To the design office,

We build special warehouse trucks in small numbers and sell them through dealers. Their customers want a driverless pallet stacker for repetitive moves between production and store. We expect to sell 100 a year.

It must carry 1,200 kg at a load centre of 600 mm and lift it 2,844 mm at 140 mm/s. In driverless work we stack to 1,000 mm only; a person does the higher lifts. That person must also be able to drive the truck by hand and teach it routes. It should travel at 1.2 m/s empty and 1 m/s laden.

The pallets are 1,200 x 800 mm with closed base boards, taken from the narrow end. They stand side by side with 100 mm between them. The forks must fit an ISO 2328 class 2 carriage and be set by hand, from at most 250 mm between centres to at least 580 mm.

Sites are dry, with level concrete floors. Aisles are 3.4 m wide, and the truck must turn into a pallet there with 200 mm to spare. It may be 1,100 mm wide and 2,500 mm high with the mast lowered. With its battery it may weigh 3,100 kg, because some floors are old.

A charge should last four hours, with 40% of the time spent driving and 10% lifting. The truck must recharge without a person between jobs. Dealers also need to charge it by hand through a DIN 43589 320 A connector on 24 V.

It has to meet ISO 3691-4 for driverless trucks and EN 1175 for the electrical side. Dealers must be able to change the battery, wheels and electrical units on site with hand tools.

Our works cost should stay below 60,000 euros a truck, with little money tied up in tooling.

Regards,
Product management

The designer's answer:

Positions are in millimetres: x across, y from the nose towards the fork tips, z up from the floor.

**1. Balance the load without legs.** Support legs cannot pass through closed base boards, and outside the pallet each leg and its wheel would have to fit a 100 mm gap. I therefore counterbalance the load, so only the fork blades pass the fork face.
- The load acts 790 mm behind the load axle: 1,200 x 0.79 = 948 kg m.
- The truck weighs 2,730 kg. For a margin of 1.4 its centre of mass must lie 1.4 x 948 / 2,730 = 0.49 m in front of that axle.
- I estimate 0.535 m, a margin of 1.54. Weighing and a tilt test must confirm it.

**2. Make the ballast from plate that does other work.** One large iron casting would need an expensive pattern and weigh less for its volume. I use flame-cut steel instead.
- The side plates are 45 mm thick and also close the flanks.
- The solid bumper base is 120 mm high.
- Two slabs of 179 kg lie behind the battery. An 89 kg block beside the drive wheel keeps weight on it.

**3. Steer one driven wheel through ±90°.** Two differential wheels would need castors, which swing under load and disturb the path. At full lock the truck turns about the middle of its load axle. The nose sweeps 1.38 m and the pallet corner 1.45 m, so with 200 mm to spare the aisle is 3.03 m.
- *Travel:* the rated 150 N m on a 127 mm radius gives 1,180 N. Rolling the laden truck takes about 0.02 x 3,930 x 9.81 = 770 N. At 2,700 rpm and 30:1 the wheel runs at 1.2 m/s.
- *Steering:* the empty truck is the worst case, with 14.5 kN on the drive wheel. Turning it on the spot takes about 0.6 x 14.5 kN x 102 mm / 4 = 222 N m. The gearmotor gives 230 N m rated and 450 N m peak through 80 and 18 teeth of module 3.
- The slewing bearing, gearbox and drive wheel all carry that 14.5 kN, so I order them for 15 kN. That is only 3% above a load drawn from an estimated centre of mass; if weighing shows more than 15 kN, all three need a higher rating.

**4. Telescope the mast.** In a single mast the upper carriage roller would rise to 3,379 mm, so the rails would break the 2,500 mm limit even when lowered. An inner mast rises 1,422 mm, and two chains double that at the carriage.
- The payload hangs 690 mm behind the chains. With the forks, the rails carry about 8.6 kN m.
- Each inner rail sees 4.3 kN m / 50,900 mm³ = 85 MPa in S355. The rollers stand 325 mm apart on the carriage and 310 mm on the inner mast, so they take up to 13.9 kN each.
- The chains hold 89 kN against 13.4 kN, a factor of 6.6.
- Each fork blade sees 5,890 N x 600 mm / 26,700 mm³ = 132 MPa.

**5. Put a ram outside each rail.** One central ram would need a rod of about 50 mm and block the view through the mast. Two 35 mm rods leave the middle open.
- They need (2 x 1,370 + 120) x 9.81 = 28 kN, with carriage and mast masses estimated. That is 14.6 MPa, and the relief valve opens at 18 MPa.
- The tube's inner wall sees 82 MPa at 18 MPa. Each rod then pushes 17 kN; pinned at gland and mast head, its free 1,484 mm would buckle at 69 kN.
- Rod ends float 4 mm under the mast head, so the rollers alone guide the mast.
- Burst valves, a check valve and two normally closed valves in series guard the lowering path.

**6. Roll the battery out sideways.** Lifting 330 kg past the gantry would need a crane. The 786 x 211 x 630 mm battery rolls through a 224 x 674 mm window in the right flank. The stated duty draws about 65 A, so 80% of 375 Ah lasts 4.6 hours. Contacts under the floor take 100 A at a station; the battery's own plug fits a charger.

**7. See over the mast and around the feet.** The navigation lidar stands on a gantry. Its head, from 2,213 to 2,263 mm, looks over the lowered mast. The gantry also holds the control box, clear of battery gas. One safety scanner looks through a 30 mm slot in the bumper, another under the carriage, and light barriers watch the flanks. A stop opens two contactors in series, closes the brake and shuts the blocking valve.

**8. Keep a tiller for people.** It swings through 80° and a damped gas spring returns it upright. The truck brakes near both ends of the swing.

**9. Let leads follow the moving parts.** Looms climb inside the gantry posts, through seals that keep gas out. One lead serves the carriage: it runs over a pulley on the inner mast into a spring tensioner, which keeps it taut as the chains wear.

**Making, at 100 a year**
- Chassis: S355 plate, laser- or flame-cut, drilled in jigs and welded. The slewing seat and both pinion seats are milled afterwards in one set-up, because they set the gear centres.
- Mast: rails sawn from rolled channel; ties and the carriage's bottom bar from flat bar.
- Bumper cheeks: sand-cast iron with 3° of draft on the front. Their curved shape would be slow to fabricate.
- Covers, posts and control box: cut and folded DC01 sheet, 2 and 3 mm.
- Hood: thermoformed ABS on one tool. Tiller skins and dash: sintered PA12, without moulds.
- Gears, axles and the rams' end parts: turned; gear teeth hobbed and hardened. Ram tubes and rods: sawn from honed tube and chromed bar.
- Bought: drive unit, power pack, forks, mast bearings, scanners and controllers.

**Assembly and service**
1. Weld the chassis; fit the ballast block beside the drive wheel, load wheels, slewing bearing, drive unit, power pack and power panel.
2. Build the mast as a unit, hang it on two 16 mm pins and fix it with eight M16 bolts.
3. Fit the battery's bed, the two slabs, side plates and posts; roll in the battery.
4. Fit the tiller's foot and arm, the bumper and the hood, then the tiller's head, the control box with its panel and the lidar, and last the forks.

The isolator's knob and two M6 screws release the hood; its dash leads are unplugged as it is lifted, with the tiller held down. Each load wheel comes off after one keeper screw and its axle.

**Check against the brief**
- Payload: the stresses above are met by calculation: rails 85 of 355 MPa, forks 132 of about 650 MPa, ram tubes 82 of 355 MPa. The mast rollers' rating and the rail flanges' bending under them must be worked out before release; stability is to be tested.
- Lift 2,844 mm: met, 2 x 1,422 mm. Lift speed: to be tested; it needs 8.1 l/min, or 2,380 rpm at the 3.4 ml pump.
- Travel speeds: met by calculation; the controller limits laden travel to 1 m/s.
- Driverless lift limit: a draw-wire encoder reads the height; function to be tested.
- Closed pallets and 100 mm gaps: met, only the blades pass the fork face. ISO 2328 class 2: met, the carriage is 407 mm high. Fork centres 225 to 640 mm: met, for 250 to 580 mm.
- Aisle: met, 3.03 of 3.4 m. Width: met, 983 of 1,100 mm over the screw heads. Height: met, 2,270 of 2,500 mm. Mass: met, 2,730 of 3,100 kg.
- Four hours: to be tested. Both ways of charging: provided.
- Hand driving and route teaching: controls provided, teaching to be tested. Hand-tool service: to be tested with a dealer.
- ISO 3691-4: missed, because the flanks are not guarded in a turn, as described at the end; the rest is to be tested. EN 1175: to be tested.
- Cost: not costed; a priced parts list must still show it below 60,000 euros. Plate ballast, bought units and sintered skins serve it.

**Weak spots still open**
- Only the drive wheel brakes, and laden it carries about 5.1 kN. At a grip of 0.5 the truck needs roughly 0.8 m from 1 m/s, and more as weight shifts to the forks. Scanner fields must follow measured stops.
- A raised mast hides part of the lidar's rear view. Whether the rest is enough to navigate by has to be worked out.
- The rear safety scanner looks 80 mm above the floor, so a pallet near the floor blocks it. For laden travel the controller therefore keeps the pallet's underside at least 120 mm above the floor.
- The steering has no brake of its own. If its gearing can't hold the wheel's angle in a stop with the power cut, the steering motor needs one.

**People beside the turning truck: not yet safe**
- The side plates cut the front scanner's view to about 236° and the barriers' beams lie within the truck's own width, so as the truck turns, a flank could crush someone against a rack. Before release, safety sensors must detect people far enough out from both flanks to stop the turn before contact. The model still lacks these sensors.
- Still to be worked out are how far a flank swings on before the turn stops, the fields that follow from it, and the sensors' places. Within the 1,100 mm width only 105 mm is left outside each side plate, and the scanner used at the nose is 106 mm deep.

design.py (build123d, millimetres) builds the pieces and their assembly, and ends with product, the parts list, where each made piece names the folder of its shop programs. Its other words: bodies: what moves as one, the first standing still; joins: how the copies of a body hold; joints: a tree, each at 0 in the pose drawn; stops: copies that meet at the end of a range; loops: pins that close a linkage; couples: gears, screws, belts and cables; rolls: how it runs on the floor; cables: drawn only; order: each copy with the way it comes from, and how far; show: about six seconds of the product at work; along: threaded on before the wire is fixed; yearly: how many are made in a year; spec: the ratings, loads, sizes and flows of such a product; drives: what moves each axis; tools: tool points with their payload. Part 1 of 6:

FILE: design.py
"""Driverless counterbalanced pallet stacker: 1,200 kg, 2,844 mm lift, 24 V.

x runs across the truck, y from the nose toward the fork tips, z up from the floor.
The large plates and the weldments' members are drawn about the truck's datum, as on its layout;
a piece with a mirrored twin is drawn as the right-hand one.
"""
import functools
import math

from build123d import *


X, Y, Z = Vector(1, 0, 0), Vector(0, 1, 0), Vector(0, 0, 1)
SIDES = (1, -1)  # right, left
ADD, CUT, KEEP = Mode.ADD, Mode.SUBTRACT, Mode.INTERSECT
CLEAR = {3: 3.4, 4: 4.5, 5: 5.5, 6: 6.6, 8: 9, 10: 11, 12: 13.5, 16: 17.5}  # clearance holes, ISO 273 medium
CLINCH = {3: (4.2, 6.3, 1.5), 4: (5.4, 7.9, 2), 5: (6.4, 8.7, 2)}  # self-clinching nuts: hole, body, height
PRESS = 0.02  # interference of a bearing seat
FLUSH_D, WASHER_T = 26.88, 1.6  # head of ISO 10642 M12; ISO 7089 M6

# Chassis
WALL_X, WALL_T, WALL_TOP = 400, 15, 918
INSIDE = WALL_X - WALL_T
PLATE_T = 45
PLATE_X = WALL_X + PLATE_T
SILL_T = 40
SILL_X = WALL_X + SILL_T
GROUND = 40  # ground clearance
FLOOR_T = 20
FLOOR_TOP = GROUND + FLOOR_T
FRONT_Y, FRONT_T = 290, 20  # the plates that carry the bumper
BULKHEAD_YS, BULKHEAD_T = (542, 777), 10
REAR_Y, REAR_T = 1342, 15
DECK_Z, DECK_T = 332, 20  # drive plate
DECK_TOP = DECK_Z + DECK_T
WINDOW = (553, BULKHEAD_YS[1], 148, 822)  # the battery slides out here: y from, y to, z from, z to
EYE, EYE_D = (1241, 805), 56  # lifting eyes
CROSS_TUBE = (76, 8)  # between the eyes: diameter, wall
PLATE_SCREWS = [(420, 743), (410, 171), (822, 818), (822, 596), (1225, 270)]
PEAK_SCREW = (681, 962)
PATCH = (1182, 1306, 226, 312)
PATCH_SCREWS = [(1262, 236), (1262, 302)]
COVER_SCREWS = [(1066, 135), (1066, 52), (853, 52), (880, 100)]
SILL_HOLES = [(523, 100), (795, 72)]
PILLAR_D, PILLAR_WALL, PILLAR_R = 35, 4, 70
PILLAR_X = WALL_X - PILLAR_D / 2
PILLAR_Y = FRONT_Y + FRONT_T - PILLAR_D / 2
PILLAR_PATH = [(PILLAR_Y, DECK_TOP), (PILLAR_Y, 540), (358, 915), (488, 915)]
LOOM_HOLE, LOOM_D = (335, 858), 80  # cable ways in the bulkheads
SLAB, SLAB_T, SLAB_COUNT = (-300, 380, 792, 1032), 140, 2  # counterweight slabs, set to the right against the nose weight: x from, x to, y from, y to
NOSE_WEIGHT_T, NOSE_WEIGHT_SCREWS = 180, [(x, z) for x in (-350, -215) for z in (130, 270)]
BED_T, BED_ROLLER = 60, (30, 190)  # the battery's bed, and its rollers: diameter, length
BED_TOP = FLOOR_TOP + BED_T
BATTERY_Z = WINDOW[2] + 4
BATTERY_Y = (WINDOW[0] + WINDOW[1]) / 2
BED_ROLLER_XS = range(-350, 351, 140)
CHARGE_SEAT, CHARGE_BODY = (0, 1150), (160, 80)  # the charging contacts look down through the floor
BED_SCREWS = [(x, BATTERY_Y) for x in (-250, 250)]
SLAB_SCREWS = [(x, (SLAB[2] + SLAB[3]) / 2) for x in (SLAB[0] + 100, SLAB[1] - 100)]

# Bumper
NOSE_Y, BUMPER_X = 3, 425
BASE_TOP, SLOT_H = 160, 30
SLOT_TOP = BASE_TOP + SLOT_H
SHELF_Z = 300  # the cheeks' top under the hood
# stations round a cheek: outline x, y; ridge height; x, y and height where it meets the hood
CHEEK_ROWS = [(75, 1.5, 286, 75, 165, 327), (122, 2.5, 285, 110, 170, 331), (198, 15, 288, 168, 182, 341), (280, 45, 305, 228, 200, 354),
              (348, 95, 333, 276, 222, 368), (398, 156, 359, 308, 245, 380), (421, 220, 372, 322, 266, 386), (BUMPER_X, 288, 366, 326, 288, 384)]
BUMPER_SCREWS = [(x, 105) for x in (-378, 378)]  # x, z
BUMPER_SEAT_Y = 170
CHEEK_SCREWS = [(215, 266), (300, 266)]
BADGE_SCREW = (95, 25)  # x, and height above the slot
NOSE_PLATE = (111, 87, 155)  # half width, z from, z to
NOSE_SCREWS = [(x, z) for x in (-97, 97) for z in (100, 142)]
STRAP_SCREW, STRAP_T = (420, 262), 3
SCANNER_Y, REAR_SCANNER_Y = 75, 1414
REAR_SCANNER_RAISE = 8  # in its bracket's slots: it scans at 80, over the lowered blades and under the carriage
BRACKET_FOOT_SCREWS, BRACKET_SCREWS = [(-25, 86), (25, 86)], [(-30, 100), (30, 100)]
GUARD_YS, GUARD_W, GUARD_H, GUARD_D = (264, 1262), 46, 104, 47  # side light barriers
GUARD_Z = GROUND + GUARD_H / 2
GUARD_SCREW_PITCH = 64

# Hood
HOOD_T, HOOD_TILT = 4.25, 34  # wall as drawn from 6 mm sheet, and how far the line of draw leans up from level
HOOD_PROFILE = [(70, 308), (235, 372, 75), (250, 520, 400), (277, 735, 120), (314, 928, 26), (590, 938)]
HOOD_FLAT, HOOD_HALF, HOOD_WING = 298, 363, 398
HOOD_SCREW = (153, 190)
HOOD_NOTCH, HOOD_NOTCH_TOP = 88, 492
CREST_HALF, CREST_T, CREST_BACK = 232, 1.5, 360  # the cover between dash and console
CONSOLE_Y, FINGER_CUP, FINGER_CUP_D = 400, (278, 490), 25
DASH_Z, DASH_DEPTH = 835, 24
DASH_RIM = [(0, -72), (195, -68, 90), (268, -25, 70), (284, 64, 22), (0, 68)]  # right half, on the hood's upper face
ISOLATOR, ISOLATOR_SCREWS, ISOLATOR_DEPTH = (237, 410), [(-22, 0), (22, 0)], 75
ISOLATOR_Z, ISOLATOR_BRACKET_T, ISOLATOR_BRACKET_W = 916, 5, 60  # it hangs from a bracket on the power panel

# Drive and steering
STEER_Y = 385
WHEEL_D, WHEEL_W = 254, 102
WHEEL_Z = WHEEL_D / 2
LAYSHAFT_X, SPUR_RATIO, BEVEL_RATIO = 80, 5, 6
MODULE, RING_TEETH, PINION_TEETH, BACKLASH = 3, 80, 18, 0.15
PINION_X = MODULE * (RING_TEETH + PINION_TEETH) / 2
RING_Z, RING_T = 286, 20
NECK_D, MOTOR_Z, MOTOR_TOP = 144, 356, 600
SLEW_OUTER_PCD, SLEW_INNER_PCD = 214, 166
SLEW_SEAT, SLEW_REGISTER = (236, 1), (196, 8)  # faced seat and centring bore in the drive plate: diameter, depth
STEER_RANGE, STEER_STOP, STOP_LUG_HALF, STOP_LUG_T = 90, 95, 68, 20  # the lug on the slewing ring meets the drive plate's tongue just past the controller's range
WHEEL_PCD, MOTOR_PCD, BRAKE_PCD = 80, 124, 108
PUMP, TANK_D = (275, 445), 140
SINK_T, SINK = 8, (290, 640, 900)  # heat-sink plate: half width, z from, z to

# Load wheels
AXLE_Y, LOAD_D, LOAD_W, LOAD_X = 1370, 170, 130, 313
AXLE_Z, AXLE_D = LOAD_D / 2, 35
CHEEK_X = 226  # inner face of the inner axle plates

# Tiller, drawn about its pitch pin
TILLER_Y, TILLER_Z, TILLER_LEAN, TILLER_SWING = 210, 418, 3, 80
SWIVEL_RANGE = 80  # at full lock the lowered grips keep a hand's room from the corner pillars; the controller turns the wheel its full 90
ARM_OFFSET = 25  # the arm's middle lies in front of the pin
SPINE = (50, 40, 3, 45, 565)  # width, depth, wall, from, to
EAR_X, EAR_T, PIN_D = 46, 8, 16
FOOT_TOP = 362
STOP_R, STOP_D = 28, 14
GAS_LOW, GAS_HIGH, GAS_PIN = (-26, -24), (-22, 230), 8  # the gas spring's pins on foot and arm
BUFFER, BUFFER_Z, BUFFER_SEAT_T = (20, 15), 57, 6  # the upright arm's spine rests on this buffer: diameter, height
OVERRUN = 4  # degrees that the stop pin's slots leave for the buffer to give
HEAD_Z = 500
THROTTLE_X, GRIP = 42, (-12, 749)  # y, z of the throttle's axis

# Gantry
POST_T, POST_BACK, POST_FRONT, POST_FOOT_FRONT, POST_TOP = 3, 752, 607, 587, 1657
POST_EDGE = [(318, WALL_TOP), (302, 1560), (207, 1632), (207, POST_TOP)]  # inner edge, x and z
POST_SCREWS = [(632, 968), (725, 968)]
POST_COVER_ZS, KNEE_SCREW_Z = (1000, 1260, 1520), 1587
BOX_T, BOX_TOP, BOX_FRONT, BOX_CREASE, BOX_CHIN = 2, 2014, 505, 1904, 582
BOX_Y = (POST_BACK + POST_FRONT) / 2
BOX_SCREWS = [(x, y) for x in (240, 372) for y in (635, 725)]
BOX_LOOM_X, BOX_LOOM_D = 342, 64
LANE_PITCH, POST_SEAL = 11, (36, 58)
# Each lead has a lane of its own through the seals that keep the battery's gas out of hood and posts: side, column, row (behind the middle if it comes from the mast), diameter
LANES = {"control plus": (1, -1, -2, 4.5), "control minus": (1, 0, -2, 4.5), "bus": (1, -1, -1, 8), "contactor 1": (1, 0, -1, 5), "contactor 2": (1, -1, 0, 5),
         "carriage": (1, -1, 1, 8), "charge relay": (1, 1, -1, 4), "blocking valve": (1, 1, 0, 5),
         "front scanner": (-1, -1, -1, 7), "traction encoder": (-1, 0, -2, 6), "steering encoder": (-1, -1, -2, 6), "brake": (-1, 0, -1, 5), "rear scanner": (-1, -1, 1, 7), "height": (-1, 0, 1, 6),
         **{(name, s): (s, *place) for s in SIDES for name, place in (("front barrier", (1, -2, 4)), ("rear barrier", (1, 1, 4)), ("stop box", (0, 2, 5)))}}
# Hoses and power leads go through the right cable way only: x and z from its middle, diameter
WAYS = {"plus": (-17, 20, 15), "minus": (-27, 1, 15), "right hose": (20, -20, 14), "left hose": (3, -29, 14), "charge plus": (-22, -17, 10), "charge minus": (-9, -14, 10)}
STOP_Z, LAMP_Z, KEY = 1477, 1225, (362, 1562)
SCREEN, SCREEN_DROP = (282, 192), 106  # bezel; its middle below the door's crease
HINGE_X = 263
NAME_PLATE, NAME_Z = (204, 62), 1958
STAND_W, STAND_TOP, STAND_T = 130, 2110, 3
LEVEL_Z, LEVEL_T, LEVEL_PITCH = 2135, 4, 104
HEIGHT = 2270
ANTENNA_X = 268
PANEL_Y = 735  # front of the mounting plate in the box

# Mast
MAST_Y, MAST_FOOT, MAST_TOP = 1430, 185, 1990
OUTER, INNER = (362, 106, 47, 15), (310, 100, 45, 12)
MAST_FRONT = MAST_Y - OUTER[1] / 2
HEAD_LOW, HEAD_T, SHELF_T = 2002, 40, 25
HEAD_TOP = HEAD_LOW + HEAD_T
LIFT = 2844
STROKE = LIFT / 2
TIE_T, TIE_H, TIE_ZS = 20, 70, (235, 730)
MAST_SCREWS = [(x, z) for x in (-340, -285, 285, 340) for z in TIE_ZS]
MAST_PINS, MAST_PIN_D = [(x, TIE_ZS[1]) for x in (-230, 230)], 16  # the mast hangs on them until it is bolted
CROSSBAR_Z = 1840
MAST_ROLLER_ZS, CARRIAGE_ROLLER_ZS = (225, 535), (210, 535)
ROLLER_D, ROLLER_W, STUB_D, SIDE_ROLLER = 75.5, 29, 40, (24, 14)  # combined bearings; side roller: diameter, width
STAGGER = (OUTER[1] - 2 * OUTER[3] - ROLLER_D) / 2  # each roller stands against the flange that the load presses it on, so the laden mast is plumb
RAM_X, RAM_FOOT, RAM_TOP, RAM_D, RAM_BORE, ROD_D = 392, 380, 1940, 50, 40, 35
CHAIN_X, CHAIN_R, SHEAVE_Z = 209, 40, 1945
CHAIN_H, TAKE_UP = 12, 55  # leaf chain BL444, pitch 12.7; the carriage's anchors can be drawn in by 3% of its length
PULLEY_X, PULLEY_R, PULLEY_Z = 150, 40, 2086
LEAD_FRONT = MAST_FRONT + 5  # the carriage's lead rises plumb from its saddle behind the crossbar, and falls plumb into its tensioner
PULLEY_Y, LEAD_BACK = LEAD_FRONT + PULLEY_R, LEAD_FRONT + 2 * PULLEY_R
SHIELD_SCREWS = [(x, z) for x in (-324, 324) for z in (1047, 1307, 1567)]
STOP_BOX_Z = 1538
WEB_X = OUTER[0] - OUTER[3] / 2
RAM_GUARD_SCREWS = [(WEB_X, 310), (WEB_X, 810)]
STOP_BOX_SCREWS = [(WEB_X, STOP_BOX_Z + dz) for dz in (-25, 25)]
CLAMP_SCREWS, CLAMP_H = [(MAST_FRONT + 21, z) for z in (1010, 1310, 1612)], 24  # cable clamps on the rails' backs

# Carriage (ISO 2328 class 2: 407 high, 16 lip) and forks
FORK_FACE, FORK_L, FORK_W, FORK_T, FORK_Z, FORK_X = 1560, 1200, 100, 40, 8, 225
FORK_CENTRES = (225, 640)
CARRIAGE_HALF, CARRIAGE_Z, CARRIAGE_H, LIP, BAR_H = 400, 97, 407, 16, 118
CARRIAGE_TOP = CARRIAGE_Z + CARRIAGE_H
BAR_Y = FORK_FACE - FORK_T - LIP
BACK_T = 15
BACK_Y = BAR_Y - BACK_T
ROLLER_PLATE_X, ROLLER_PLATE_T = 246, 15


# ---------------------------------------------------------------- features

def spot(axis, level, u, v):
    """A point of a sketch that lies square to the axis: (y, z) for X, (x, z) for Y, (x, y) for Z."""
    return Vector(*{"X": (level, u, v), "Y": (u, level, v), "Z": (u, v, level)}[axis])


def rounded_path(corners, axis="Z", level=0, closed=True):
    """Lines through corners (u, v), rounded where a corner is (u, v, radius)."""
    points = [spot(axis, level, *c[:2]) for c in corners]
    runs, edges = [], []
    for k, (p, c) in enumerate(zip(points, corners)):
        if len(c) < 3 or not c[2]:
            runs.append((p, None, p))
            continue
        a, b = (points[k - 1] - p).normalized(), (points[(k + 1) % len(points)] - p).normalized()
        half = math.acos(a.dot(b)) / 2
        runs.append((p + a * (c[2] / math.tan(half)), p + (a + b).normalized() * (c[2] / math.sin(half) - c[2]), p + b * (c[2] / math.tan(half))))
    for k, (start, middle, end) in enumerate(runs):
        if middle is not None:
            edges.append(Edge.make_three_point_arc(start, middle, end))
        following = runs[(k + 1) % len(runs)][0]
        if (closed or k + 1 < len(runs)) and (following - end).length > 1e-6:
            edges.append(Edge.make_line(end, following))
    return Wire(edges)


def prism(corners, axis, start, end, mode=ADD):
    """Sketches an outline and extrudes it along the axis."""
    extrude(Face(rounded_path(corners, axis, start)), abs(end - start), dir=spot(axis, math.copysign(1, end - start), 0, 0), mode=mode)


def rect(u0, u1, v0, v1, r=0):
    return [(u0, v0, r), (u1, v0, r), (u1, v1, r), (u0, v1, r)]


def square(w, h, r=0, at=(0, 0)):
    return rect(at[0] - w / 2, at[0] + w / 2, at[1] - h / 2, at[1] + h / 2, r)


def both_sides(half):
    """An outline that is symmetric about u = 0, from its right half."""
    return [*half, *[(-c[0], *c[1:]) for c in reversed(half)]]


def block(x0, x1, y0, y1, z0, z1, mode=ADD):
    prism(rect(x0, x1, y0, y1), "Z", z0, z1, mode)


def rounds(points, d, axis, start, end, mode=ADD):
    """A cylinder along the axis at each point."""
    way = spot(axis, math.copysign(1, end - start), 0, 0)
    add([Solid.make_cylinder(d / 2, abs(end - start), Plane(spot(axis, start, *p), z_dir=way)) for p in points], mode=mode)


def holes(points, d, axis, start, end):
    rounds(points, d, axis, start, end, CUT)


def countersinks(points, axis, face, into):
    """For ISO 10642 M12; into is 1 if the hole runs along the axis from that face."""
    add([Solid.make_cone(FLUSH_D / 2, CLEAR[12] / 2, (FLUSH_D - CLEAR[12]) / 2, Plane(spot(axis, face, *p), z_dir=spot(axis, into, 0, 0))) for p in points], mode=CUT)


def turned(profile, mode=ADD):
    """Revolves a profile of (radius, z) about Z."""
    revolve(Face(rounded_path(profile, "Y")), Axis.Z, mode=mode)


def shifted(path, by):
    """The corners of an open path, moved to its left."""
    points = [Vector(*c[:2]) for c in path]
    normals = [Z.cross(b - a).normalized() for a, b in zip(points, points[1:])]
    pairs = zip([normals[0], *normals], [*normals, normals[-1]])
    return [tuple(p + (m + n) * (by / (1 + m.dot(n))))[:2] for p, (m, n) in zip(points, pairs)]


def inset(corners, by):
    """An anticlockwise outline, moved inward."""
    points = [Vector(*c[:2]) for c in corners]
    turns = [math.copysign(1, (b - a).cross(c - b).Z) for a, b, c in zip(points[-1:] + points, points, points[1:] + points[:1])]
    return [(*p, c[2] - by * turn) if len(c) > 2 else p for p, c, turn in zip(shifted([corners[-1], *corners, corners[0]], by)[1:-1], corners, turns)]


def folded(path, t, r=None):
    """The section of bent sheet: one face follows the path, the metal lies to its left, bends have the inner radius r."""
    r = r or t
    points = [Vector(*c[:2]) for c in path]
    left = [(b - a).cross(c - b).Z > 0 for a, b, c in zip(points, points[1:], points[2:])]
    near = [0, *(r + t if turn else r for turn in left), 0]
    far = [0, *(r if turn else r + t for turn in left), 0]
    return [*((*p[:2], q) for p, q in zip(path, near)), *reversed([(*p, q) for p, q in zip(shifted(path, t), far)])]


def circle_of(pcd, count, start=0, at=(0, 0)):
    turns = [math.radians(start + 360 * k / count) for k in range(count)]
    return [(at[0] + pcd / 2 * math.cos(a), at[1] + pcd / 2 * math.sin(a)) for a in turns]


def sector(r, start, end):
    """An outline from the origin that covers a circle of radius r between two angles."""
    return [(0, 0), *(circle_of(3 * r, 1, start + (end - start) * k / 3)[0] for k in range(4))]


def lane(name):
    """x of a lead's lane, its y in the post and its z in the bulkhead."""
    side, column, row, _ = LANES[name]
    return side * (BOX_LOOM_X + column * LANE_PITCH), BOX_Y + row * LANE_PITCH, LOOM_HOLE[1] + abs(row) * LANE_PITCH


def cable_way(name, y):
    return LOOM_HOLE[0] + WAYS[name][0], y, LOOM_HOLE[1] + WAYS[name][1]


def grid(w, h, at=(0, 0)):
    return [(at[0] + i * w / 2, at[1] + j * h / 2) for i in (-1, 1) for j in (-1, 1)]


def paired(points):
    return [(s * u, v) for s in SIDES for u, v in points]


def facing(point, way, x_dir=None):
    """The place of a piece whose own Z points along the way."""
    return Location(Plane(Vector(point), x_dir=x_dir or (Y if abs(Vector(way).X) > 0.9 else X), z_dir=way))


def seats(points, axis, level, sign=1):
    """Places on a face that looks along the axis (sign 1) or against it."""
    return [facing(spot(axis, level, *p), spot(axis, sign, 0, 0)) for p in points]


def outer_seats(points, x):
    """The same places on the right and on the left flank."""
    return [place for s in SIDES for place in seats(points, "X", s * x, s)]


def twin(right):
    with BuildPart() as part:
        add(mirror(right, Plane.YZ, mode=Mode.PRIVATE))
    return part.part


ORIGIN = [(0, 0)]


# ---------------------------------------------------------------- chassis

def guard_screws(y):
    return [(y, GUARD_Z + dz * GUARD_SCREW_PITCH / 2) for dz in SIDES]


BARRIER_LEAD = (GUARD_YS[1] - 8, GUARD_Z)
AXLE, KEEPER = (AXLE_Y, AXLE_Z), (AXLE_Y + 31, AXLE_Z)
AXLE_EAR = [(1432, GROUND, 40), (1432, 150, 45), (1385, 182, 20)]


def make_frame_wall():
    """Side wall of the chassis, the same left and right; x from its inner face."""
    a, b, c, d = shifted(PILLAR_PATH, -PILLAR_D / 2)
    r = PILLAR_R - PILLAR_D / 2
    with BuildPart() as part:
        prism([(a[0], GROUND), *AXLE_EAR, (REAR_Y + REAR_T, 182), (REAR_Y + REAR_T, 852), (1190, 852, 20), (1150, 800), (1140, 762), (1105, 738, 15), (862, 892, 10), (862, WALL_TOP),
               (528, WALL_TOP), (516, 933, 8), (d[0], 933), d, (*c, r), (*b, r)], "X", 0, WALL_T)
        prism(rect(*WINDOW, 2), "X", 0, WALL_T, CUT)
        holes([EYE], EYE_D, "X", 0, WALL_T)
        holes([AXLE], AXLE_D + 0.25, "X", 0, WALL_T)
        holes([KEEPER], 6, "X", 0, WALL_T)
        holes([BARRIER_LEAD], 9, "X", 0, WALL_T)
        holes(PLATE_SCREWS, 12, "X", 0, WALL_T)
    return part.part


def make_corner_pillar():
    path = rounded_path([PILLAR_PATH[0], *((*p, PILLAR_R) for p in PILLAR_PATH[1:3]), PILLAR_PATH[3]], "X", closed=False)
    ring = Face(Wire.make_circle(PILLAR_D / 2, start := Plane(path.position_at(0))), [Wire.make_circle(PILLAR_D / 2 - PILLAR_WALL, start)])
    with BuildPart() as part:
        sweep(ring, path)
    return part.part


REAR_BRACKET_SCREWS = [(x, REAR_SCANNER_Y - y) for x, y in BRACKET_FOOT_SCREWS]
CHARGE_SCREWS = grid(CHARGE_BODY[0] + 30, CHARGE_BODY[1] - 20, CHARGE_SEAT)


def make_floor_plate():
    with BuildPart() as part:
        prism(both_sides([(INSIDE, BULKHEAD_YS[0]), (INSIDE, 1275), (CHEEK_X, 1275), (CHEEK_X, REAR_Y + REAR_T)]), "Z", GROUND, FLOOR_TOP)
        holes(BED_SCREWS, 12, "Z", GROUND, FLOOR_TOP)
        holes(SLAB_SCREWS, 16, "Z", GROUND, FLOOR_TOP)
        holes(REAR_BRACKET_SCREWS + CHARGE_SCREWS, 6, "Z", GROUND, FLOOR_TOP)
        prism(square(CHARGE_BODY[0] + 2, CHARGE_BODY[1] + 2, 6, CHARGE_SEAT), "Z", GROUND, FLOOR_TOP, CUT)
    return part.part


def device_screws(size, at=(0, 0)):
    return [(at[0] + s * (size[0] / 2 - 8), at[1] + s * (size[1] / 2 - 8)) for s in SIDES]


CONTACTOR, FUSE = (70, 80), (80, 44)
CHARGE_RELAY_SEAT, CHARGE_FUSE_SEAT = (332, 690), (332, 770)  # under the hood, beside the main contactors
CHARGE_DEVICE_SCREWS = device_screws(CONTACTOR, CHARGE_RELAY_SEAT) + device_screws(FUSE, CHARGE_FUSE_SEAT)
SINK_SCREWS = grid(2 * SINK[0] - 30, SINK[2] - SINK[1] - 30, (0, (SINK[1] + SINK[2]) / 2))
TAB_X, BATTERY_TAB = 200, (50, 36)  # on the battery's rim: width, height
BATTERY_SCREWS = [(TAB_X + s * 42, 832) for s in SIDES]
PLUG, PLUG_SIZE, PLUG_DEPTH = (30, 870), (125, 86, 42), 45  # x and z where its halves meet; the truck's half; how far they engage
PLUG_SCREWS = [(PLUG[0] + 85, PLUG[1] + s * 34) for s in SIDES]
LID_SCREW_XS = (-372, -325, 325, 372)


def make_bulkhead():
    """In front of and behind the battery; y from its front face."""
    with BuildPart() as part:
        prism(rect(-INSIDE, INSIDE, FLOOR_TOP, WALL_TOP), "Y", 0, BULKHEAD_T)
        holes(paired([LOOM_HOLE]), LOOM_D, "Y", 0, BULKHEAD_T)
        holes(SINK_SCREWS, 8, "Y", 0, BULKHEAD_T)
        holes(BATTERY_SCREWS, 10, "Y", 0, BULKHEAD_T)
        holes(PLUG_SCREWS, 6, "Y", 0, BULKHEAD_T)
        holes(CHARGE_DEVICE_SCREWS, 5, "Y", 0, BULKHEAD_T)
        holes(NOSE_WEIGHT_SCREWS, CLEAR[12], "Y", 0, BULKHEAD_T)
        countersinks(NOSE_WEIGHT_SCREWS, "Y", BULKHEAD_T, -1)
        holes([(x, BULKHEAD_T / 2) for x in LID_SCREW_XS], 5, "Z", WALL_TOP, WALL_TOP - 14)
    return part.part


def loom_seal(side):
    """Split seal in a cable way of the front bulkhead, pierced for each lead."""
    r, wall = LOOM_D / 2, BULKHEAD_T
    leads = [(lane(name)[0::2], d) for name, (s, _, row, d) in LANES.items() if s == side and row <= 0] + [(cable_way(name, 0)[0::2], way[2]) for name, way in WAYS.items() if side > 0]
    with BuildPart() as part:
        for d, start, end in ((2 * r + 2.5, -2, 0), (2 * r, 0, wall), (2 * r + 5.5, wall, wall + 3)):
            rounds([(side * LOOM_HOLE[0], LOOM_HOLE[1])], d, "Y", start, end)
        for point, d in leads:
            holes([point], d, "Y", -2, wall + 3)
    return part.part


REST_X, REST_Y, REST_TOP, BUFFER_H = 330, 520, 916, 15


def make_hood_rest():
    """Carries a rubber buffer under the hood's top."""
    with BuildPart() as part:
        block(-20, 20, REST_Y - 15, BULKHEAD_YS[0], REST_TOP - 10, REST_TOP)
        holes([(0, REST_Y)], 6, "Z", REST_TOP - 10, REST_TOP)
    return part.part


HOSE_HOLE = (352, 318)


def make_rear_wall():
    with BuildPart() as part:
        prism(rect(-INSIDE, INSIDE, 182, 852), "Y", REAR_Y, REAR_Y + REAR_T)
        prism(rect(-335, 335, 410, 670, 30), "Y", REAR_Y, REAR_Y + REAR_T, CUT)
        holes(MAST_PINS, MAST_PIN_D, "Y", REAR_Y, REAR_Y + REAR_T)
        holes(MAST_SCREWS, CLEAR[16], "Y", REAR_Y, REAR_Y + REAR_T)
        for s in SIDES:
            prism(square(70, 50, 10, (s * (INSIDE - 5), HOSE_HOLE[1])), "Y", REAR_Y, REAR_Y + REAR_T, CUT)
    return part.part


def make_axle_plate():
    with BuildPart() as part:
        prism([(1190, FLOOR_TOP), (1275, FLOOR_TOP), (1275, GROUND), *AXLE_EAR, (1290, 182, 20), (1190, 85)], "X", 0, WALL_T)
        holes([AXLE], AXLE_D + 0.25, "X", 0, WALL_T)
    return part.part


def make_front_plate():
    with BuildPart() as part:
        prism([(200, GROUND), (SILL_X, GROUND), (SILL_X, 120), (WALL_X, 120), (WALL_X, 128), (366, 128, 5), (366, 140, 5), (WALL_X, 140), (WALL_X, DECK_Z), (200, DECK_Z)], "Y", -FRONT_T / 2, FRONT_T / 2)
        holes(BUMPER_SCREWS[1:], 16, "Y", -FRONT_T / 2, FRONT_T / 2)
    return part.part


SLEW_SCREWS = circle_of(SLEW_OUTER_PCD, 8, 22.5, (0, STEER_Y))
GEAR_SEATS = [(-PINION_X, STEER_Y), (PINION_X, STEER_Y)]  # steering motor, steering encoder
GEAR_PITCH, GEAR_SEAT_D, PUMP_PITCH = 64, 62, 124  # a pinion passes through its seat
HOUSING_D, HOUSING_SCREWS = 70, grid(62, 62, (0, TILLER_Y))
WELL_SCREWS = paired([(66, TILLER_Y - 32)])
TAB_R, TAB_W, DOWEL_D = 68, 12, 12
SWIVEL_DOWELS = paired([tuple(Vector(TAB_R, -(TAB_W + DOWEL_D) / 2).rotate(Axis.Z, 90 - SWIVEL_RANGE) + Y * TILLER_Y)[:2]])
DECK_CABLE_HOLES = paired([(212, 335)])


def drive_plate_blank(gear_seat):
    """The tongue in the opening round the drive unit's neck is the steering's stop."""
    tongue = 180 - STOP_LUG_HALF - STEER_STOP
    with BuildPart() as part:
        prism(both_sides([(82, 152, 45), (82, 262, 10), (300, 262), (INSIDE, 274), (INSIDE, BULKHEAD_YS[0])]), "Z", DECK_Z, DECK_TOP)
        with BuildPart(mode=CUT):
            rounds([(0, STEER_Y)], SLEW_REGISTER[0] - 4, "Z", DECK_Z, DECK_TOP)
            prism([(x, STEER_Y + y) for x, y in sector(100, -tongue, tongue)], "Z", DECK_Z, DECK_TOP, CUT)
            rounds([(0, STEER_Y)], NECK_D + 8, "Z", DECK_Z, DECK_TOP)
        for points, d in (([(0, TILLER_Y)], HOUSING_D + 0.5), (GEAR_SEATS, gear_seat), ([PUMP], TANK_D + 3), (DECK_CABLE_HOLES, 36), (SLEW_SCREWS, CLEAR[8]), (HOUSING_SCREWS, 6), (WELL_SCREWS, 5),
                          (SWIVEL_DOWELS, DOWEL_D), ([p for c in GEAR_SEATS for p in grid(GEAR_PITCH, GEAR_PITCH, c)], 6), (grid(PUMP_PITCH, PUMP_PITCH, PUMP), 8)):
            holes(points, d, "Z", DECK_Z, DECK_TOP)
    return part.part


def make_drive_plate():
    """The slewing ring's seat and register and both pinion seats are machined in one set-up after welding; they set the gears' centres."""
    with BuildPart() as part:
        add(drive_plate_blank(GEAR_SEAT_D))
        for d, depth in (SLEW_SEAT, SLEW_REGISTER):
            holes([(0, STEER_Y)], d, "Z", DECK_Z, DECK_Z + depth)
    return part.part


def make_cross_tube():
    with BuildPart() as part:
        rounds(ORIGIN, CROSS_TUBE[0], "X", -INSIDE, INSIDE)
        holes(ORIGIN, CROSS_TUBE[0] - 2 * CROSS_TUBE[1], "X", -INSIDE, INSIDE)
    return part.part


def make_eye_lug():
    with BuildPart() as part:
        prism([(1335, 861, 5), (1185, 861, 22), (1148, 820, 35), (1148, 774), (1285, 691), (1326, 691), (1335, 740, 60)], "X", 0, SILL_T)
        holes([EYE], EYE_D, "X", 0, SILL_T)
    return part.part


SILL_STEP = [(1290, 157), (903, 157, 8), (868, 120, 8)]


def make_sill():
    with BuildPart() as part:
        prism([(422, GROUND), (1290, GROUND), *SILL_STEP, (422, 120)], "X", 0, SILL_T)
        holes(SILL_HOLES, 15, "X", 0, SILL_T)
        holes([BARRIER_LEAD], 9, "X", 0, SILL_T)
        holes(COVER_SCREWS + guard_screws(GUARD_YS[1]), 6, "X", 0, SILL_T)
    return part.part


def make_sill_stub():
    with BuildPart() as part:
        prism(rect(FRONT_Y + FRONT_T, 386, GROUND, 120), "X", 0, SILL_T)
    return part.part


def side_plate():
    with BuildPart() as part:
        prism([(302, 122, 28), (867, 122, 10), (902, 159, 10), (1318, 159), (1322, 215, 80), (1310, 350, 300), (1310, 590, 300), (1324, 687), (1283, 687), (1143, 772), (1110, 748, 15),
               (925, 872, 40), (896, 884, 15), (886, 906, 20), (762, 993, 25), (576, 997, 25), (385, 888, 35), (332, 630, 1500), (302, 330, 1500)], "X", WALL_X, PLATE_X)
        holes([*PLATE_SCREWS, PEAK_SCREW], CLEAR[12], "X", WALL_X, PLATE_X)
        countersinks([*PLATE_SCREWS, PEAK_SCREW], "X", PLATE_X, -1)
        holes(POST_SCREWS, 10, "X", WALL_X, WALL_X + 25)
        holes(PATCH_SCREWS, 5, "X", PLATE_X, PLATE_X - 14)
    return part.part


def make_side_plate_right():
    with BuildPart() as part:
        add(side_plate())
        prism(rect(*WINDOW, 8), "X", WALL_X, PLATE_X, CUT)
    return part.part


def make_side_plate_left():
    return twin(side_plate())


def make_patch_plate():
    with BuildPart() as part:
        prism(rect(*PATCH, 4), "X", 0, 3)
        holes(PATCH_SCREWS, CLEAR[5], "X", 0, 3)
    return part.part


def make_low_cover():
    with BuildPart() as part:
        prism([(835, GROUND, 3), (1290, GROUND, 3), *SILL_STEP, (835, 120, 3)], "X", 0, 3)
        holes(COVER_SCREWS + guard_screws(GUARD_YS[1]), CLEAR[6], "X", 0, 3)
        holes([BARRIER_LEAD], 9, "X", 0, 3)
    return part.part


def make_guard_plate():
    with BuildPart() as part:
        prism(rect(216, 289, GROUND, GROUND + GUARD_H, 3), "X", 0, 3)
        holes(guard_screws(GUARD_YS[0]), CLEAR[6], "X", 0, 3)
    return part.part


BARRIER_SCREWS = [(-12, 8), (12, 8)]


def make_sensor_guard():
    """Channel round a side light barrier: Z points away from the truck, the open side is +Y."""
    screws = [(s * GUARD_SCREW_PITCH / 2, 0) for s in SIDES]
    with BuildPart() as part:
        prism(folded([(GUARD_W / 2, GUARD_D), (-GUARD_W / 2, GUARD_D), (-GUARD_W / 2, 0), (GUARD_W / 2, 0)], 3), "X", -GUARD_H / 2, GUARD_H / 2)
        holes(screws, CLEAR[6], "Z", 0, 3)
        holes([(0, 8)], 9, "Z", 0, 3)
        holes(screws, 13, "Z", GUARD_D - 3, GUARD_D)
        holes(BARRIER_SCREWS, CLEAR[3], "Z", GUARD_D - 3, GUARD_D)
    return part.part


ROLLER_FRAME_SCREWS = grid(560, 140, (0, BATTERY_Y))
BED_ROLLER_Z = BATTERY_Z - BED_ROLLER[0] / 2


def make_battery_bed():
    """Counterweight slab under the battery's rollers."""
    with BuildPart() as part:
        prism(rect(-380, 380, BULKHEAD_YS[0] + BULKHEAD_T + 8, BULKHEAD_YS[1] - 8, 10), "Z", FLOOR_TOP, BED_TOP)
        holes(BED_SCREWS, CLEAR[12], "Z", FLOOR_TOP, BED_TOP)
        countersinks(BED_SCREWS, "Z", BED_TOP, -1)
        holes(ROLLER_FRAME_SCREWS, 6, "Z", BED_TOP, BED_TOP - 20)
    return part.part


def make_roller_frame():
    """Its cheeks carry the rollers' axles and guide the battery through the window."""
    half, axles = BATTERY[1] / 2 + 1.5, [(x, BED_ROLLER_Z) for x in BED_ROLLER_XS]
    with BuildPart() as part:
        block(-380, 380, BATTERY_Y - half - 3, BATTERY_Y + half + 3, BED_TOP, BATTERY_Z + 20)
        block(-380, 380, BATTERY_Y - half, BATTERY_Y + half, BED_TOP + 3, BATTERY_Z + 20, CUT)
        for x in BED_ROLLER_XS:
            block(x - 12, x + 12, BATTERY_Y - half + 8, BATTERY_Y + half - 8, BED_TOP, BED_TOP + 3, CUT)
        rounds(axles, 12, "Y", BATTERY_Y - half, BATTERY_Y + half)
        holes(ROLLER_FRAME_SCREWS, CLEAR[6], "Z", BED_TOP, BED_TOP + 3)
    return part.part


KEEPER_T = 20


def make_battery_keeper():
    """Goes over the battery's tab once the battery is home, and holds it along the rollers and down; nothing fixed stands in the battery's way."""
    rim, half = BATTERY_Z + BATTERY[2], BATTERY_TAB[0] / 2 + 1
    outline = both_sides([(half, rim + BATTERY_TAB[1] + 3, 2), (half, rim + 11), (half + 5, rim + 3), (60, rim + 3, 3), (60, 850, 8)])
    with BuildPart() as part:
        prism([(TAB_X + x, *rest) for x, *rest in outline], "Y", BULKHEAD_YS[1] - KEEPER_T, BULKHEAD_YS[1])
        holes(BATTERY_SCREWS, CLEAR[10], "Y", BULKHEAD_YS[1] - KEEPER_T, BULKHEAD_YS[1])
    return part.part


def make_counterweight():
    with BuildPart() as part:
        prism(rect(*SLAB, 10), "Z", 0, SLAB_T)
        holes(SLAB_SCREWS, CLEAR[16], "Z", 0, SLAB_T)
    return part.part


def make_nose_weight():
    """Beside the drive wheel, across from the oil tank: it keeps weight on the braked wheel when the truck is laden."""
    back = BULKHEAD_YS[0]
    with BuildPart() as part:
        prism([(2 - INSIDE, GROUND, 8), (-160, GROUND, 8), (-160, 270, 8), (-185, 285, 8), (-185, DECK_Z - 4, 8), (2 - INSIDE, DECK_Z - 4, 8)], "Y", back - NOSE_WEIGHT_T, back)
        holes(NOSE_WEIGHT_SCREWS, 12, "Y", back, back - 32)
    return part.part


CHARGE_STRIPS, CHARGE_STRIP, CHARGE_STUDS = [(x, CHARGE_SEAT[1]) for x in (40, -40)], (50, 72), FLOOR_TOP + 26  # plus, minus; size; top of their terminals


def make_charge_plate():
    """The brushes of a floor station rise against its two strips."""
    with BuildPart() as part:
        prism(square(*CHARGE_BODY, 5, CHARGE_SEAT), "Z", GROUND + 1, FLOOR_TOP)
        for strip in CHARGE_STRIPS:
            prism(square(*CHARGE_STRIP, 5, strip), "Z", GROUND, GROUND + 3, CUT)
        prism(square(CHARGE_BODY[0] + 50, CHARGE_BODY[1] + 16, 5, CHARGE_SEAT), "Z", FLOOR_TOP, FLOOR_TOP + 8)
        holes(CHARGE_STRIPS, 12, "Z", GROUND, FLOOR_TOP + 8)
        holes(CHARGE_SCREWS, CLEAR[6], "Z", FLOOR_TOP, FLOOR_TOP + 8)
    return part.part


def make_charge_contact():
    with BuildPart() as part:
        prism(square(*CHARGE_STRIP, 5), "Z", GROUND, GROUND + 3)
        rounds(ORIGIN, 12, "Z", GROUND + 3, CHARGE_STUDS)
        prism(hexagon(18), "Z", FLOOR_TOP + 8, FLOOR_TOP + 14)
    return part.part


def make_terminal_boot():
    """Pushed over a charging contact's stud, nut and lug."""
    foot = FLOOR_TOP + 8
    with BuildPart() as part:
        turned([(11, foot), (14, foot), (14, CHARGE_STUDS - 4), (7, CHARGE_STUDS + 8), (7, CHARGE_STUDS + 22), (5, CHARGE_STUDS + 22), (5, CHARGE_STUDS), (5.8, CHARGE_STUDS), (5.8, foot + 7), (11, foot + 7)])
    return part.part


LID_T, LID_HALF, LID_FRONT, FILLER_FRONT, LID_HINGE, LID_SWING = 3, 305, 545, 530, (200, 775), 100
LID_TOP = WALL_TOP + LID_T
LID_SCREWS = [(x, y + BULKHEAD_T / 2) for y in BULKHEAD_YS for x in LID_SCREW_XS]
LID_HANDLE, HANDLE_PITCH, HINGE_PITCH = (150, 575), 117, 36
LID_HINGE_SCREWS, RAIL_HINGE_SCREWS = ([(s * LID_HINGE[0] + k * HINGE_PITCH / 2, LID_HINGE[1] + side * HINGE_PITCH / 2) for s in SIDES for k in SIDES] for side in (-1, 1))
VENT, VENT_XS, VENT_Y = (10, 130), range(-272, 273, 32), 672  # 23,000 mm2 for 12 cells of 375 Ah, EN 1175


def make_battery_lid():
    """It swings up between the posts and lets the charging gas out."""
    with BuildPart() as part:
        prism(rect(-LID_HALF, LID_HALF, LID_FRONT, LID_HINGE[1] - 1.5, 3), "Z", WALL_TOP, LID_TOP)
        holes([(LID_HANDLE[0] + s * HANDLE_PITCH / 2, LID_HANDLE[1]) for s in SIDES], CLEAR[5], "Z", WALL_TOP, LID_TOP)
        holes(LID_HINGE_SCREWS, CLINCH[4][0], "Z", WALL_TOP, LID_TOP)
        for x in VENT_XS:
            prism(square(*VENT, 4, (x, VENT_Y)), "Z", WALL_TOP, LID_TOP, CUT)
    return part.part


def make_hinge_rail():
    with BuildPart() as part:
        prism(rect(1 - INSIDE, INSIDE - 1, LID_HINGE[1] + 1.5, LID_HINGE[1] + 32, 3), "Z", WALL_TOP, LID_TOP)
        holes(LID_SCREWS[4:], CLEAR[5], "Z", WALL_TOP, LID_TOP)
        holes(RAIL_HINGE_SCREWS, CLINCH[4][0], "Z", WALL_TOP, LID_TOP)
    return part.part


def make_lid_filler():
    """Closes the corner between lid, post and hood; Z from its middle, so that it serves both sides."""
    with BuildPart() as part:
        prism([(LID_HALF + 3, FILLER_FRONT, 3), (366, FILLER_FRONT), (366, 492, 3), (INSIDE - 1, 492, 3), (INSIDE - 1, FILLER_FRONT), (WALL_X - 1, FILLER_FRONT, 3), (WALL_X - 1, POST_FOOT_FRONT - 3, 3), (LID_HALF + 3, POST_FOOT_FRONT - 3, 3)],
              "Z", -LID_T / 2, LID_T / 2)
        holes(LID_SCREWS[2:4], CLEAR[5], "Z", -LID_T / 2, LID_T / 2)
    return part.part


# ---------------------------------------------------------------- load wheels

LOAD_BEARING = (35, 72, 17)  # 6207
HUB_D = 130


def make_load_hub():
    """Z from the hub's middle; a bearing sits in each end."""
    half, seat, r = LOAD_W / 2, LOAD_W / 2 - LOAD_BEARING[2] - 1, (LOAD_BEARING[1] - PRESS) / 2
    end = [(31, seat), (r, seat), (r, half - 1), (r + 1, half), (HUB_D / 2 - 1, half), (HUB_D / 2, half - 1)]
    with BuildPart() as part:
        turned([*end, *[(q, -z) for q, z in reversed(end)]])
    return part.part


def make_load_axle():
    """Z from the underside of its head; a screw through the head keeps it in and stops it turning."""
    length, r = WALL_X - CHEEK_X, AXLE_D / 2 - 0.02
    with BuildPart() as part:
        turned([(0, -length), (r - 1, -length), (r, 1 - length), (r, 0), (39, 0), (39, 4.5), (38.5, 5), (0, 5)])
        holes([(KEEPER[0] - AXLE_Y, 0)], CLEAR[6], "Z", 0, 5)
    return part.part


def ring(bore, outside, length, edge=0):
    a, b = bore / 2, outside / 2
    with BuildPart() as part:
        turned([(a + edge, 0), (b - edge, 0), (b, edge), (b, length - edge), (b - edge, length), (a + edge, length), (a, length - edge), (a, edge)] if edge else rect(a, b, 0, length))
    return part.part


AXLE_SPACER = 7.6


def make_bearing_sleeve():
    """Between the inner rings; Z from its end."""
    return ring(AXLE_D + 0.3, 44, LOAD_W - 2 * LOAD_BEARING[2] - 2, 0.3)


def make_axle_spacer():
    return ring(AXLE_D + 0.3, 44, AXLE_SPACER, 0.3)


# ---------------------------------------------------------------- hood

HOOD_PLANE = Plane((0, 240, 600), x_dir=X, z_dir=(0, -math.cos(math.radians(HOOD_TILT)), math.sin(math.radians(HOOD_TILT))))


def profile_frame(segment, y=None, z=None, x=0):
    """A plane on one straight stretch of the hood's outer face, at the given y or z."""
    a, b = (Vector(x, *c[:2]) for c in HOOD_PROFILE[segment:segment + 2])
    share = (y - a.Y) / (b.Y - a.Y) if z is None else (z - a.Z) / (b.Z - a.Z)
    return Plane(a + (b - a) * share, x_dir=X, z_dir=X.cross(b - a))


DASH_PLANE = profile_frame(3, z=DASH_Z)
SILL_PLANE = profile_frame(0, y=HOOD_SCREW[1] - 25)
FINGER_CUP_SEATS = [profile_frame(4, y=FINGER_CUP[1], x=s * FINGER_CUP[0]) for s in SIDES]


def hood_point(x, y, z):
    """A point of the hood's face, from one of its middle profile: the corners sweep back, more at the top than over the bumper."""
    share = min(max((z - 480) / 260, 0), 1)
    out = max(abs(x) - HOOD_FLAT, 0)
    return Vector(x, y + out * out / (out + 65) * (0.26 + 0.7 * share * share * (3 - 2 * share)), z)


def hood_up(x, segment, **where):
    """How far up the forming tool a place on the hood lies."""
    _, y, z = profile_frame(segment, **where).origin
    return HOOD_PLANE.to_local_coords(hood_point(x, y, z)).Y


@functools.cache
def hood_face():
    xs = [0, 100, 190, 250, 280, HOOD_FLAT, 308, 320, 335, 355, 380, 410, 440]
    line = rounded_path(HOOD_PROFILE, "X", closed=False)
    marks = [line.position_at(k / 110) for k in range(111)]
    return Face.make_surface_from_array_of_points([[HOOD_PLANE.to_local_coords(hood_point(x, p.Y, p.Z)) for p in marks] for x in [*(-x for x in xs[:0:-1]), *xs]], tol=0.05, max_deg=3)


def hood_trim():
    """The routed outline, seen along the draw."""
    step, top, notch = hood_up(HOOD_WING, 2, z=521), hood_up(0, 4, y=BULKHEAD_YS[0] - 6), hood_up(0, 1, z=HOOD_NOTCH_TOP)
    return both_sides([(HOOD_NOTCH, notch, 55), (HOOD_NOTCH, hood_up(0, 0, y=142), 6), (200, hood_up(200, 0, y=160), 300), (300, hood_up(300, 0, y=200), 300),
                       (HOOD_WING, hood_up(HOOD_WING, 1, z=398), 10), (HOOD_WING, step - 8, 6), (HOOD_HALF, step, 11), (HOOD_HALF, top, 6)])


def dash_opening():
    """The routed opening for the dash, seen along the draw."""
    return [(x, HOOD_PLANE.to_local_coords(DASH_PLANE.from_local_coords((0, v, -HOOD_T / 2))).Y, r) for x, v, r in both_sides([(190, -60, 70), (260, -20, 50), (274, 58, 14)])]


@functools.cache
def hood_shell():
    face = hood_face()
    return Solid.thicken(face, -HOOD_T * math.copysign(1, face.normal_at().Z))


def make_hood():
    """Thermoformed cover of the drive compartment; its own Z is the line of draw."""
    with BuildPart() as part:
        add(hood_shell())
        prism(hood_trim(), "Z", -300, 300, KEEP)
        prism(dash_opening(), "Z", -300, 300, CUT)
        for x in (-HOOD_SCREW[0], HOOD_SCREW[0]):
            add(HOOD_PLANE.location.inverse() * Solid.make_cylinder(11, 60, Plane((x, HOOD_SCREW[1], 320))), mode=CUT)
        add(HOOD_PLANE.location.inverse() * Solid.make_cylinder(12.5, 40, Plane((*ISOLATOR, ISOLATOR_Z))), mode=CUT)
        add([HOOD_PLANE.location.inverse() * Solid.make_cylinder(FINGER_CUP_D / 2, 20, seat.offset(-10)) for seat in FINGER_CUP_SEATS], mode=CUT)
    return part.part

def make_crest_cover():
    """Wear strip over the hood's top edge, glued on above the dash."""
    start, end = DASH_PLANE.from_local_coords((0, DASH_RIM[-1][1] + 1)), profile_frame(4, y=CREST_BACK).origin
    *crest, r = HOOD_PROFILE[4]
    with BuildPart() as part:
        prism(folded(shifted([(start.Y, start.Z), crest, (end.Y, end.Z)], 0.2), CREST_T, r + 0.2), "X", -CREST_HALF, CREST_HALF)
    return part.part


def console_body(by, foot):
    """The stepped hump, so far under its surface."""
    with BuildPart() as part:
        prism(inset([(-64, -10), (204, -10), (186, 26, 6), (132, 26, 6), (124, 42, 6), (-44, 42, 10)], by), "Y", -50, 50)
        prism(inset([(-46, -10), (38, -10), (30, 43, 8), (-4, 43, 14)], by), "X", -70, 210, KEEP)
        block(-70, 210, -50, 50, foot, 50, KEEP)
    return part.part


def make_hood_console():
    """Stepped rest for papers; Z from the hood's top."""
    with BuildPart() as part:
        add(console_body(0, 0.2))
        add(console_body(3, 0), mode=CUT)
    return part.part


def make_finger_cup():
    """The hood is lifted off by two of them; Z from under its flange."""
    r = FINGER_CUP_D / 2 - 0.1
    return body_of([(r, -8), (r, 0), (19, 0), (19, 0.8), (17, 1.6), (14, 1.6), (11, -1), (11, -6.5, 3)])


def dash_half():
    """Rim and sunk tray of the dash, right half; the halves meet behind the tiller."""
    inner = lambda by: [(0, -72 + by), (192, -68 + by, 85 - by), (268 - by, -23, 70 - by), (284 - by * 1.1, 64 - by, max(22 - by, 5)), (0, 68 - by)]
    with BuildPart() as part:
        prism(DASH_RIM, "Z", 0.2, 6)
        fillet([e for e in part.edges().group_by(Axis.Z)[-1] if e.center().X > 1], 4)
        prism(inner(16), "Z", 0.2, -DASH_DEPTH)
        prism([(c[0] or -1, *c[1:]) for c in inner(19)], "Z", 7, 3 - DASH_DEPTH, CUT)
    return part.part


DISPLAY, DASH_KEYS, DASH_RIB_XS = (-128, 0), [(120, 0), (195, 4)], (88, 154)
DISPLAY_SCREWS = [(-41, 0), (41, 0)]


def make_dash_right():
    with BuildPart() as part:
        add(dash_half())
        for x in DASH_RIB_XS:  # they part the tray into a pocket for the key and one for the socket
            prism([(x - 6, 2 - DASH_DEPTH), (x + 6, 2 - DASH_DEPTH), (x + 1.5, 0), (x - 1.5, 0)], "Y", -52, 48)
        holes(DASH_KEYS, 22.5, "Z", -30, 0)  # 22 mm panel holes, IEC 60947-5-1
    return part.part


def make_dash_left():
    with BuildPart() as part:
        add(twin(dash_half()))
        prism(square(68.6, 68.6, 3, DISPLAY), "Z", -30, 0, CUT)  # 68 x 68 panel cut-out, IEC 61554
        holes([(DISPLAY[0] + x, y) for x, y in DISPLAY_SCREWS], CLEAR[3], "Z", -30, 0)
    return part.part


def make_hood_block():
    """Glued under the hood's sill; takes the screw that holds the hood down. Drawn about the screw, on the cheek's shelf."""
    under = Pos(0, -HOOD_SCREW[1], -SHELF_Z) * SILL_PLANE.offset(-HOOD_T - 0.06).location
    with BuildPart() as part:
        prism(rect(-17, 17, -20, 14, 4), "Z", 0, 70)
        split(bisect_by=Plane(under), keep=Keep.BOTTOM)
        holes(ORIGIN, CLEAR[6], "Z", 0, 70)
        holes(ORIGIN, 18, "Z", 30 - WASHER_T, 70)
    return part.part


# ---------------------------------------------------------------- bumper

CHEEK_DRAFT, END_DRAFT = 3, 1.2
CHEEK_POCKETS = [([(122, 40, 22), (205, 42, 60), (295, 78, 60), (378, 150, 80), (400, 252, 22), (162, 241, 22), (124, 170, 25)], 272),
                 ([(274, 92, 20), (345, 137, 60), (385, 208, 18), (212, 145, 18)], 306)]  # outline and ceiling; cored from below
BADGE_PLANE = Plane((0, 0, SLOT_TOP), x_dir=X, z_dir=(0, -math.cos(math.radians(CHEEK_DRAFT)), math.sin(math.radians(CHEEK_DRAFT))))

BADGE_PATH = [(139, 329), *(tuple(BADGE_PLANE.from_local_coords((0, v, 0)))[1:] for v in (100, 3))]  # rear edge, knee, foot
BADGE_TOP = Plane((0, *BADGE_PATH[0]), x_dir=X, z_dir=X.cross(Vector(0, *BADGE_PATH[0]) - Vector(0, *BADGE_PATH[1])))
BADGE_TOP_SCREW = (88, -20)
BADGE_SEATS = [plane.location * Pos(*p) for plane, screw in ((BADGE_PLANE, BADGE_SCREW), (BADGE_TOP, BADGE_TOP_SCREW)) for p in paired([screw])]


def cheek_section(x, y, ridge, hx, hy, top):
    out, inward = Vector(x, y), Vector(hx - x, hy - y)
    reach, lean = inward.length, (ridge - SLOT_TOP) * math.tan(math.radians(CHEEK_DRAFT))
    corners = [(0, SLOT_TOP), (lean, ridge, 24), (reach * 0.5, ridge + (top - ridge) * 0.5 - 1.5, 200), (reach - 6, top), (reach, SLOT_TOP)]
    return Plane(out, x_dir=inward, z_dir=inward.cross(Z)) * rounded_path(corners)


def hood_room():
    """What hood, pillar and drive plate take out of a cheek."""
    return Face(rounded_path([(40, 138, 5), (95, 139, 200), (200, 156, 300), (402, 240, 12), (402, 320, 5), (40, 320, 5)], "Z", SHELF_Z))


@functools.cache
def cheek_casting():
    with BuildPart() as part:
        add(Solid.make_loft([cheek_section(*row) for row in CHEEK_ROWS]))
        rear = FRONT_Y - 2
        loft([Face(rounded_path([(90, 120), (250, 120), (380, 220), (380, rear - by), (170 + by, rear - by, 20), (110 + by, 215, 20), (110 + by, 171 - 1.8 * by, 8), (90, 160 - 1.8 * by)], "Z", z))
              for z, by in ((SLOT_TOP, 0), (SHELF_Z, 3))])
        with BuildPart(mode=CUT) as room:
            extrude(hood_room(), 100, dir=Z, taper=-1.5)
            fillet(room.edges().group_by(Axis.Z)[0], 2.5)
        add(BADGE_PLANE.location * Solid.make_box(53, 140, 10, Plane((60, -5, -3))), mode=CUT)  # seat of the badge plate
        with BuildPart():  # boss under its top
            add(Solid.make_cone(9, 7.5, 28, Plane((*tuple(BADGE_TOP.from_local_coords((*BADGE_TOP_SCREW, -3)))[:2], SHELF_Z))))
            split(bisect_by=BADGE_TOP.offset(-3), keep=Keep.BOTTOM)
        for point, way in (((CHEEK_ROWS[0][0], 0, SLOT_TOP), -X), ((0, rear, SLOT_TOP), Y)):
            split(bisect_by=Plane(point, z_dir=way + Z * math.tan(math.radians(END_DRAFT))), keep=Keep.BOTTOM)
    return part.part


@functools.cache
def cheek_core():
    with BuildPart() as part:
        for outline, top in CHEEK_POCKETS:
            with BuildPart() as pocket:
                extrude(Face(rounded_path(outline, "Z", SLOT_TOP)), top - SLOT_TOP, dir=Z, taper=CHEEK_DRAFT)
                fillet(pocket.edges().group_by(Axis.Z)[-1], 8)
    return part.part


def make_bumper_cheek_right():
    """Iron casting: half of the bumper above the scan slot."""
    with BuildPart() as part:
        add(cheek_casting())
        add(cheek_core(), mode=CUT)
        holes(CHEEK_SCREWS, CLEAR[12], "Z", SLOT_TOP, SHELF_Z)
        holes([HOOD_SCREW], 6, "Z", SHELF_Z, SHELF_Z - 20)
        add([plane.location * Solid.make_cylinder(2.5, 20, Plane((*p, 0), z_dir=-Z)) for plane, p in ((BADGE_PLANE, BADGE_SCREW), (BADGE_TOP, BADGE_TOP_SCREW))], mode=CUT)
    return part.part


def make_bumper_cheek_left():
    return twin(make_bumper_cheek_right())


SCANNER_POCKET, POCKET_DEPTH = rect(-57, 57, 16, 130, 12), 25  # for the scanner's cap


def make_bumper_base():
    """Solid steel nose below the scan slot; it is part of the counterweight."""
    with BuildPart() as part:
        prism(both_sides([(185, NOSE_Y, 360), (358, 92, 190), (BUMPER_X, 200), (SILL_X, 215), (SILL_X, FRONT_Y), (190, FRONT_Y, 20), (120, 208, 60)]), "Z", GROUND, BASE_TOP)
        prism(SCANNER_POCKET, "Z", BASE_TOP, BASE_TOP - POCKET_DEPTH, CUT)
        holes(BUMPER_SCREWS, CLEAR[16], "Y", 0, FRONT_Y)
        holes(BUMPER_SCREWS, 50, "Y", 0, BUMPER_SEAT_Y)
        holes(paired(CHEEK_SCREWS), 12, "Z", BASE_TOP, BASE_TOP - 28)
        holes(paired(CHEEK_SCREWS), 10.3, "Z", BASE_TOP, GROUND)  # through, to drain
        holes([(x, SCANNER_Y + y) for x, y in BRACKET_FOOT_SCREWS], 6, "Z", BASE_TOP, BASE_TOP - 16)
        holes(NOSE_SCREWS, 5, "Y", NOSE_Y, NOSE_Y + 14)
        holes([STRAP_SCREW], 6, "Z", GROUND, GROUND + 16)
        for s in SIDES:
            holes(guard_screws(GUARD_YS[0]), 6, "X", s * SILL_X, s * (SILL_X - 20))
    return part.part


def make_earthing_strap():
    """It trails on the floor, since the tyres insulate; about its screw."""
    with BuildPart() as part:
        prism(folded([(66, 1 + STRAP_T), (36, 1 + STRAP_T), (28, GROUND), (-12, GROUND)], STRAP_T, 8), "Y", -12.5, 12.5)
        holes(ORIGIN, CLEAR[6], "Z", GROUND - STRAP_T, GROUND)
    return part.part


def make_slot_riser():
    """Sets the height of the scan slot. It lies in the shadow of the side plate, which leaves the scanner 236 of its 270 degrees; the light barriers watch the flanks."""
    with BuildPart() as part:
        prism([(110, 132, 5), (385, 276), (385, FRONT_Y - 2), (175, FRONT_Y - 2, 20), (110, 212, 20)], "Z", 0, SLOT_H)
        holes(CHEEK_SCREWS, CLEAR[12], "Z", 0, SLOT_H)
    return part.part


def make_badge_plate():
    """Covers the front scanner between the cheeks."""
    with BuildPart() as part:
        prism(folded(BADGE_PATH, 3, 4), "X", -120, 120)
        prism(both_sides([(111, SLOT_TOP), (98, 275), (98, 340)]), "Y", -5, 150, KEEP)
        add([seat * Solid.make_cylinder(CLEAR[5] / 2, 5, Plane((0, 0, 1), z_dir=-Z)) for seat in BADGE_SEATS], mode=CUT)
    return part.part


def make_nose_plate():
    with BuildPart() as part:
        prism(rect(-NOSE_PLATE[0], NOSE_PLATE[0], *NOSE_PLATE[1:], 3), "Y", 0, NOSE_Y)
        holes(NOSE_SCREWS, CLEAR[5], "Y", 0, NOSE_Y)
    return part.part


def make_scanner_bracket():
    """About the scanner's axis, on the face that it stands on."""
    with BuildPart() as part:
        prism(folded([(53, 120), (53, 0), (102, 0)], 4), "X", -42, 42)
        holes(BRACKET_FOOT_SCREWS, CLEAR[6], "Z", 0, 4)
        for x, z in BRACKET_SCREWS:  # slots, to level the scan plane
            prism(square(CLEAR[5], REAR_SCANNER_RAISE + 10, 2.5, (x, z + REAR_SCANNER_RAISE / 2)), "Y", 53, 57, CUT)
    return part.part


# ---------------------------------------------------------------- tiller skin

def arm_section(z, half, front, back, r):
    return Face(rounded_path(rect(-half, half, -front, back, r), "Z", z))


ARM_SEAM = 215
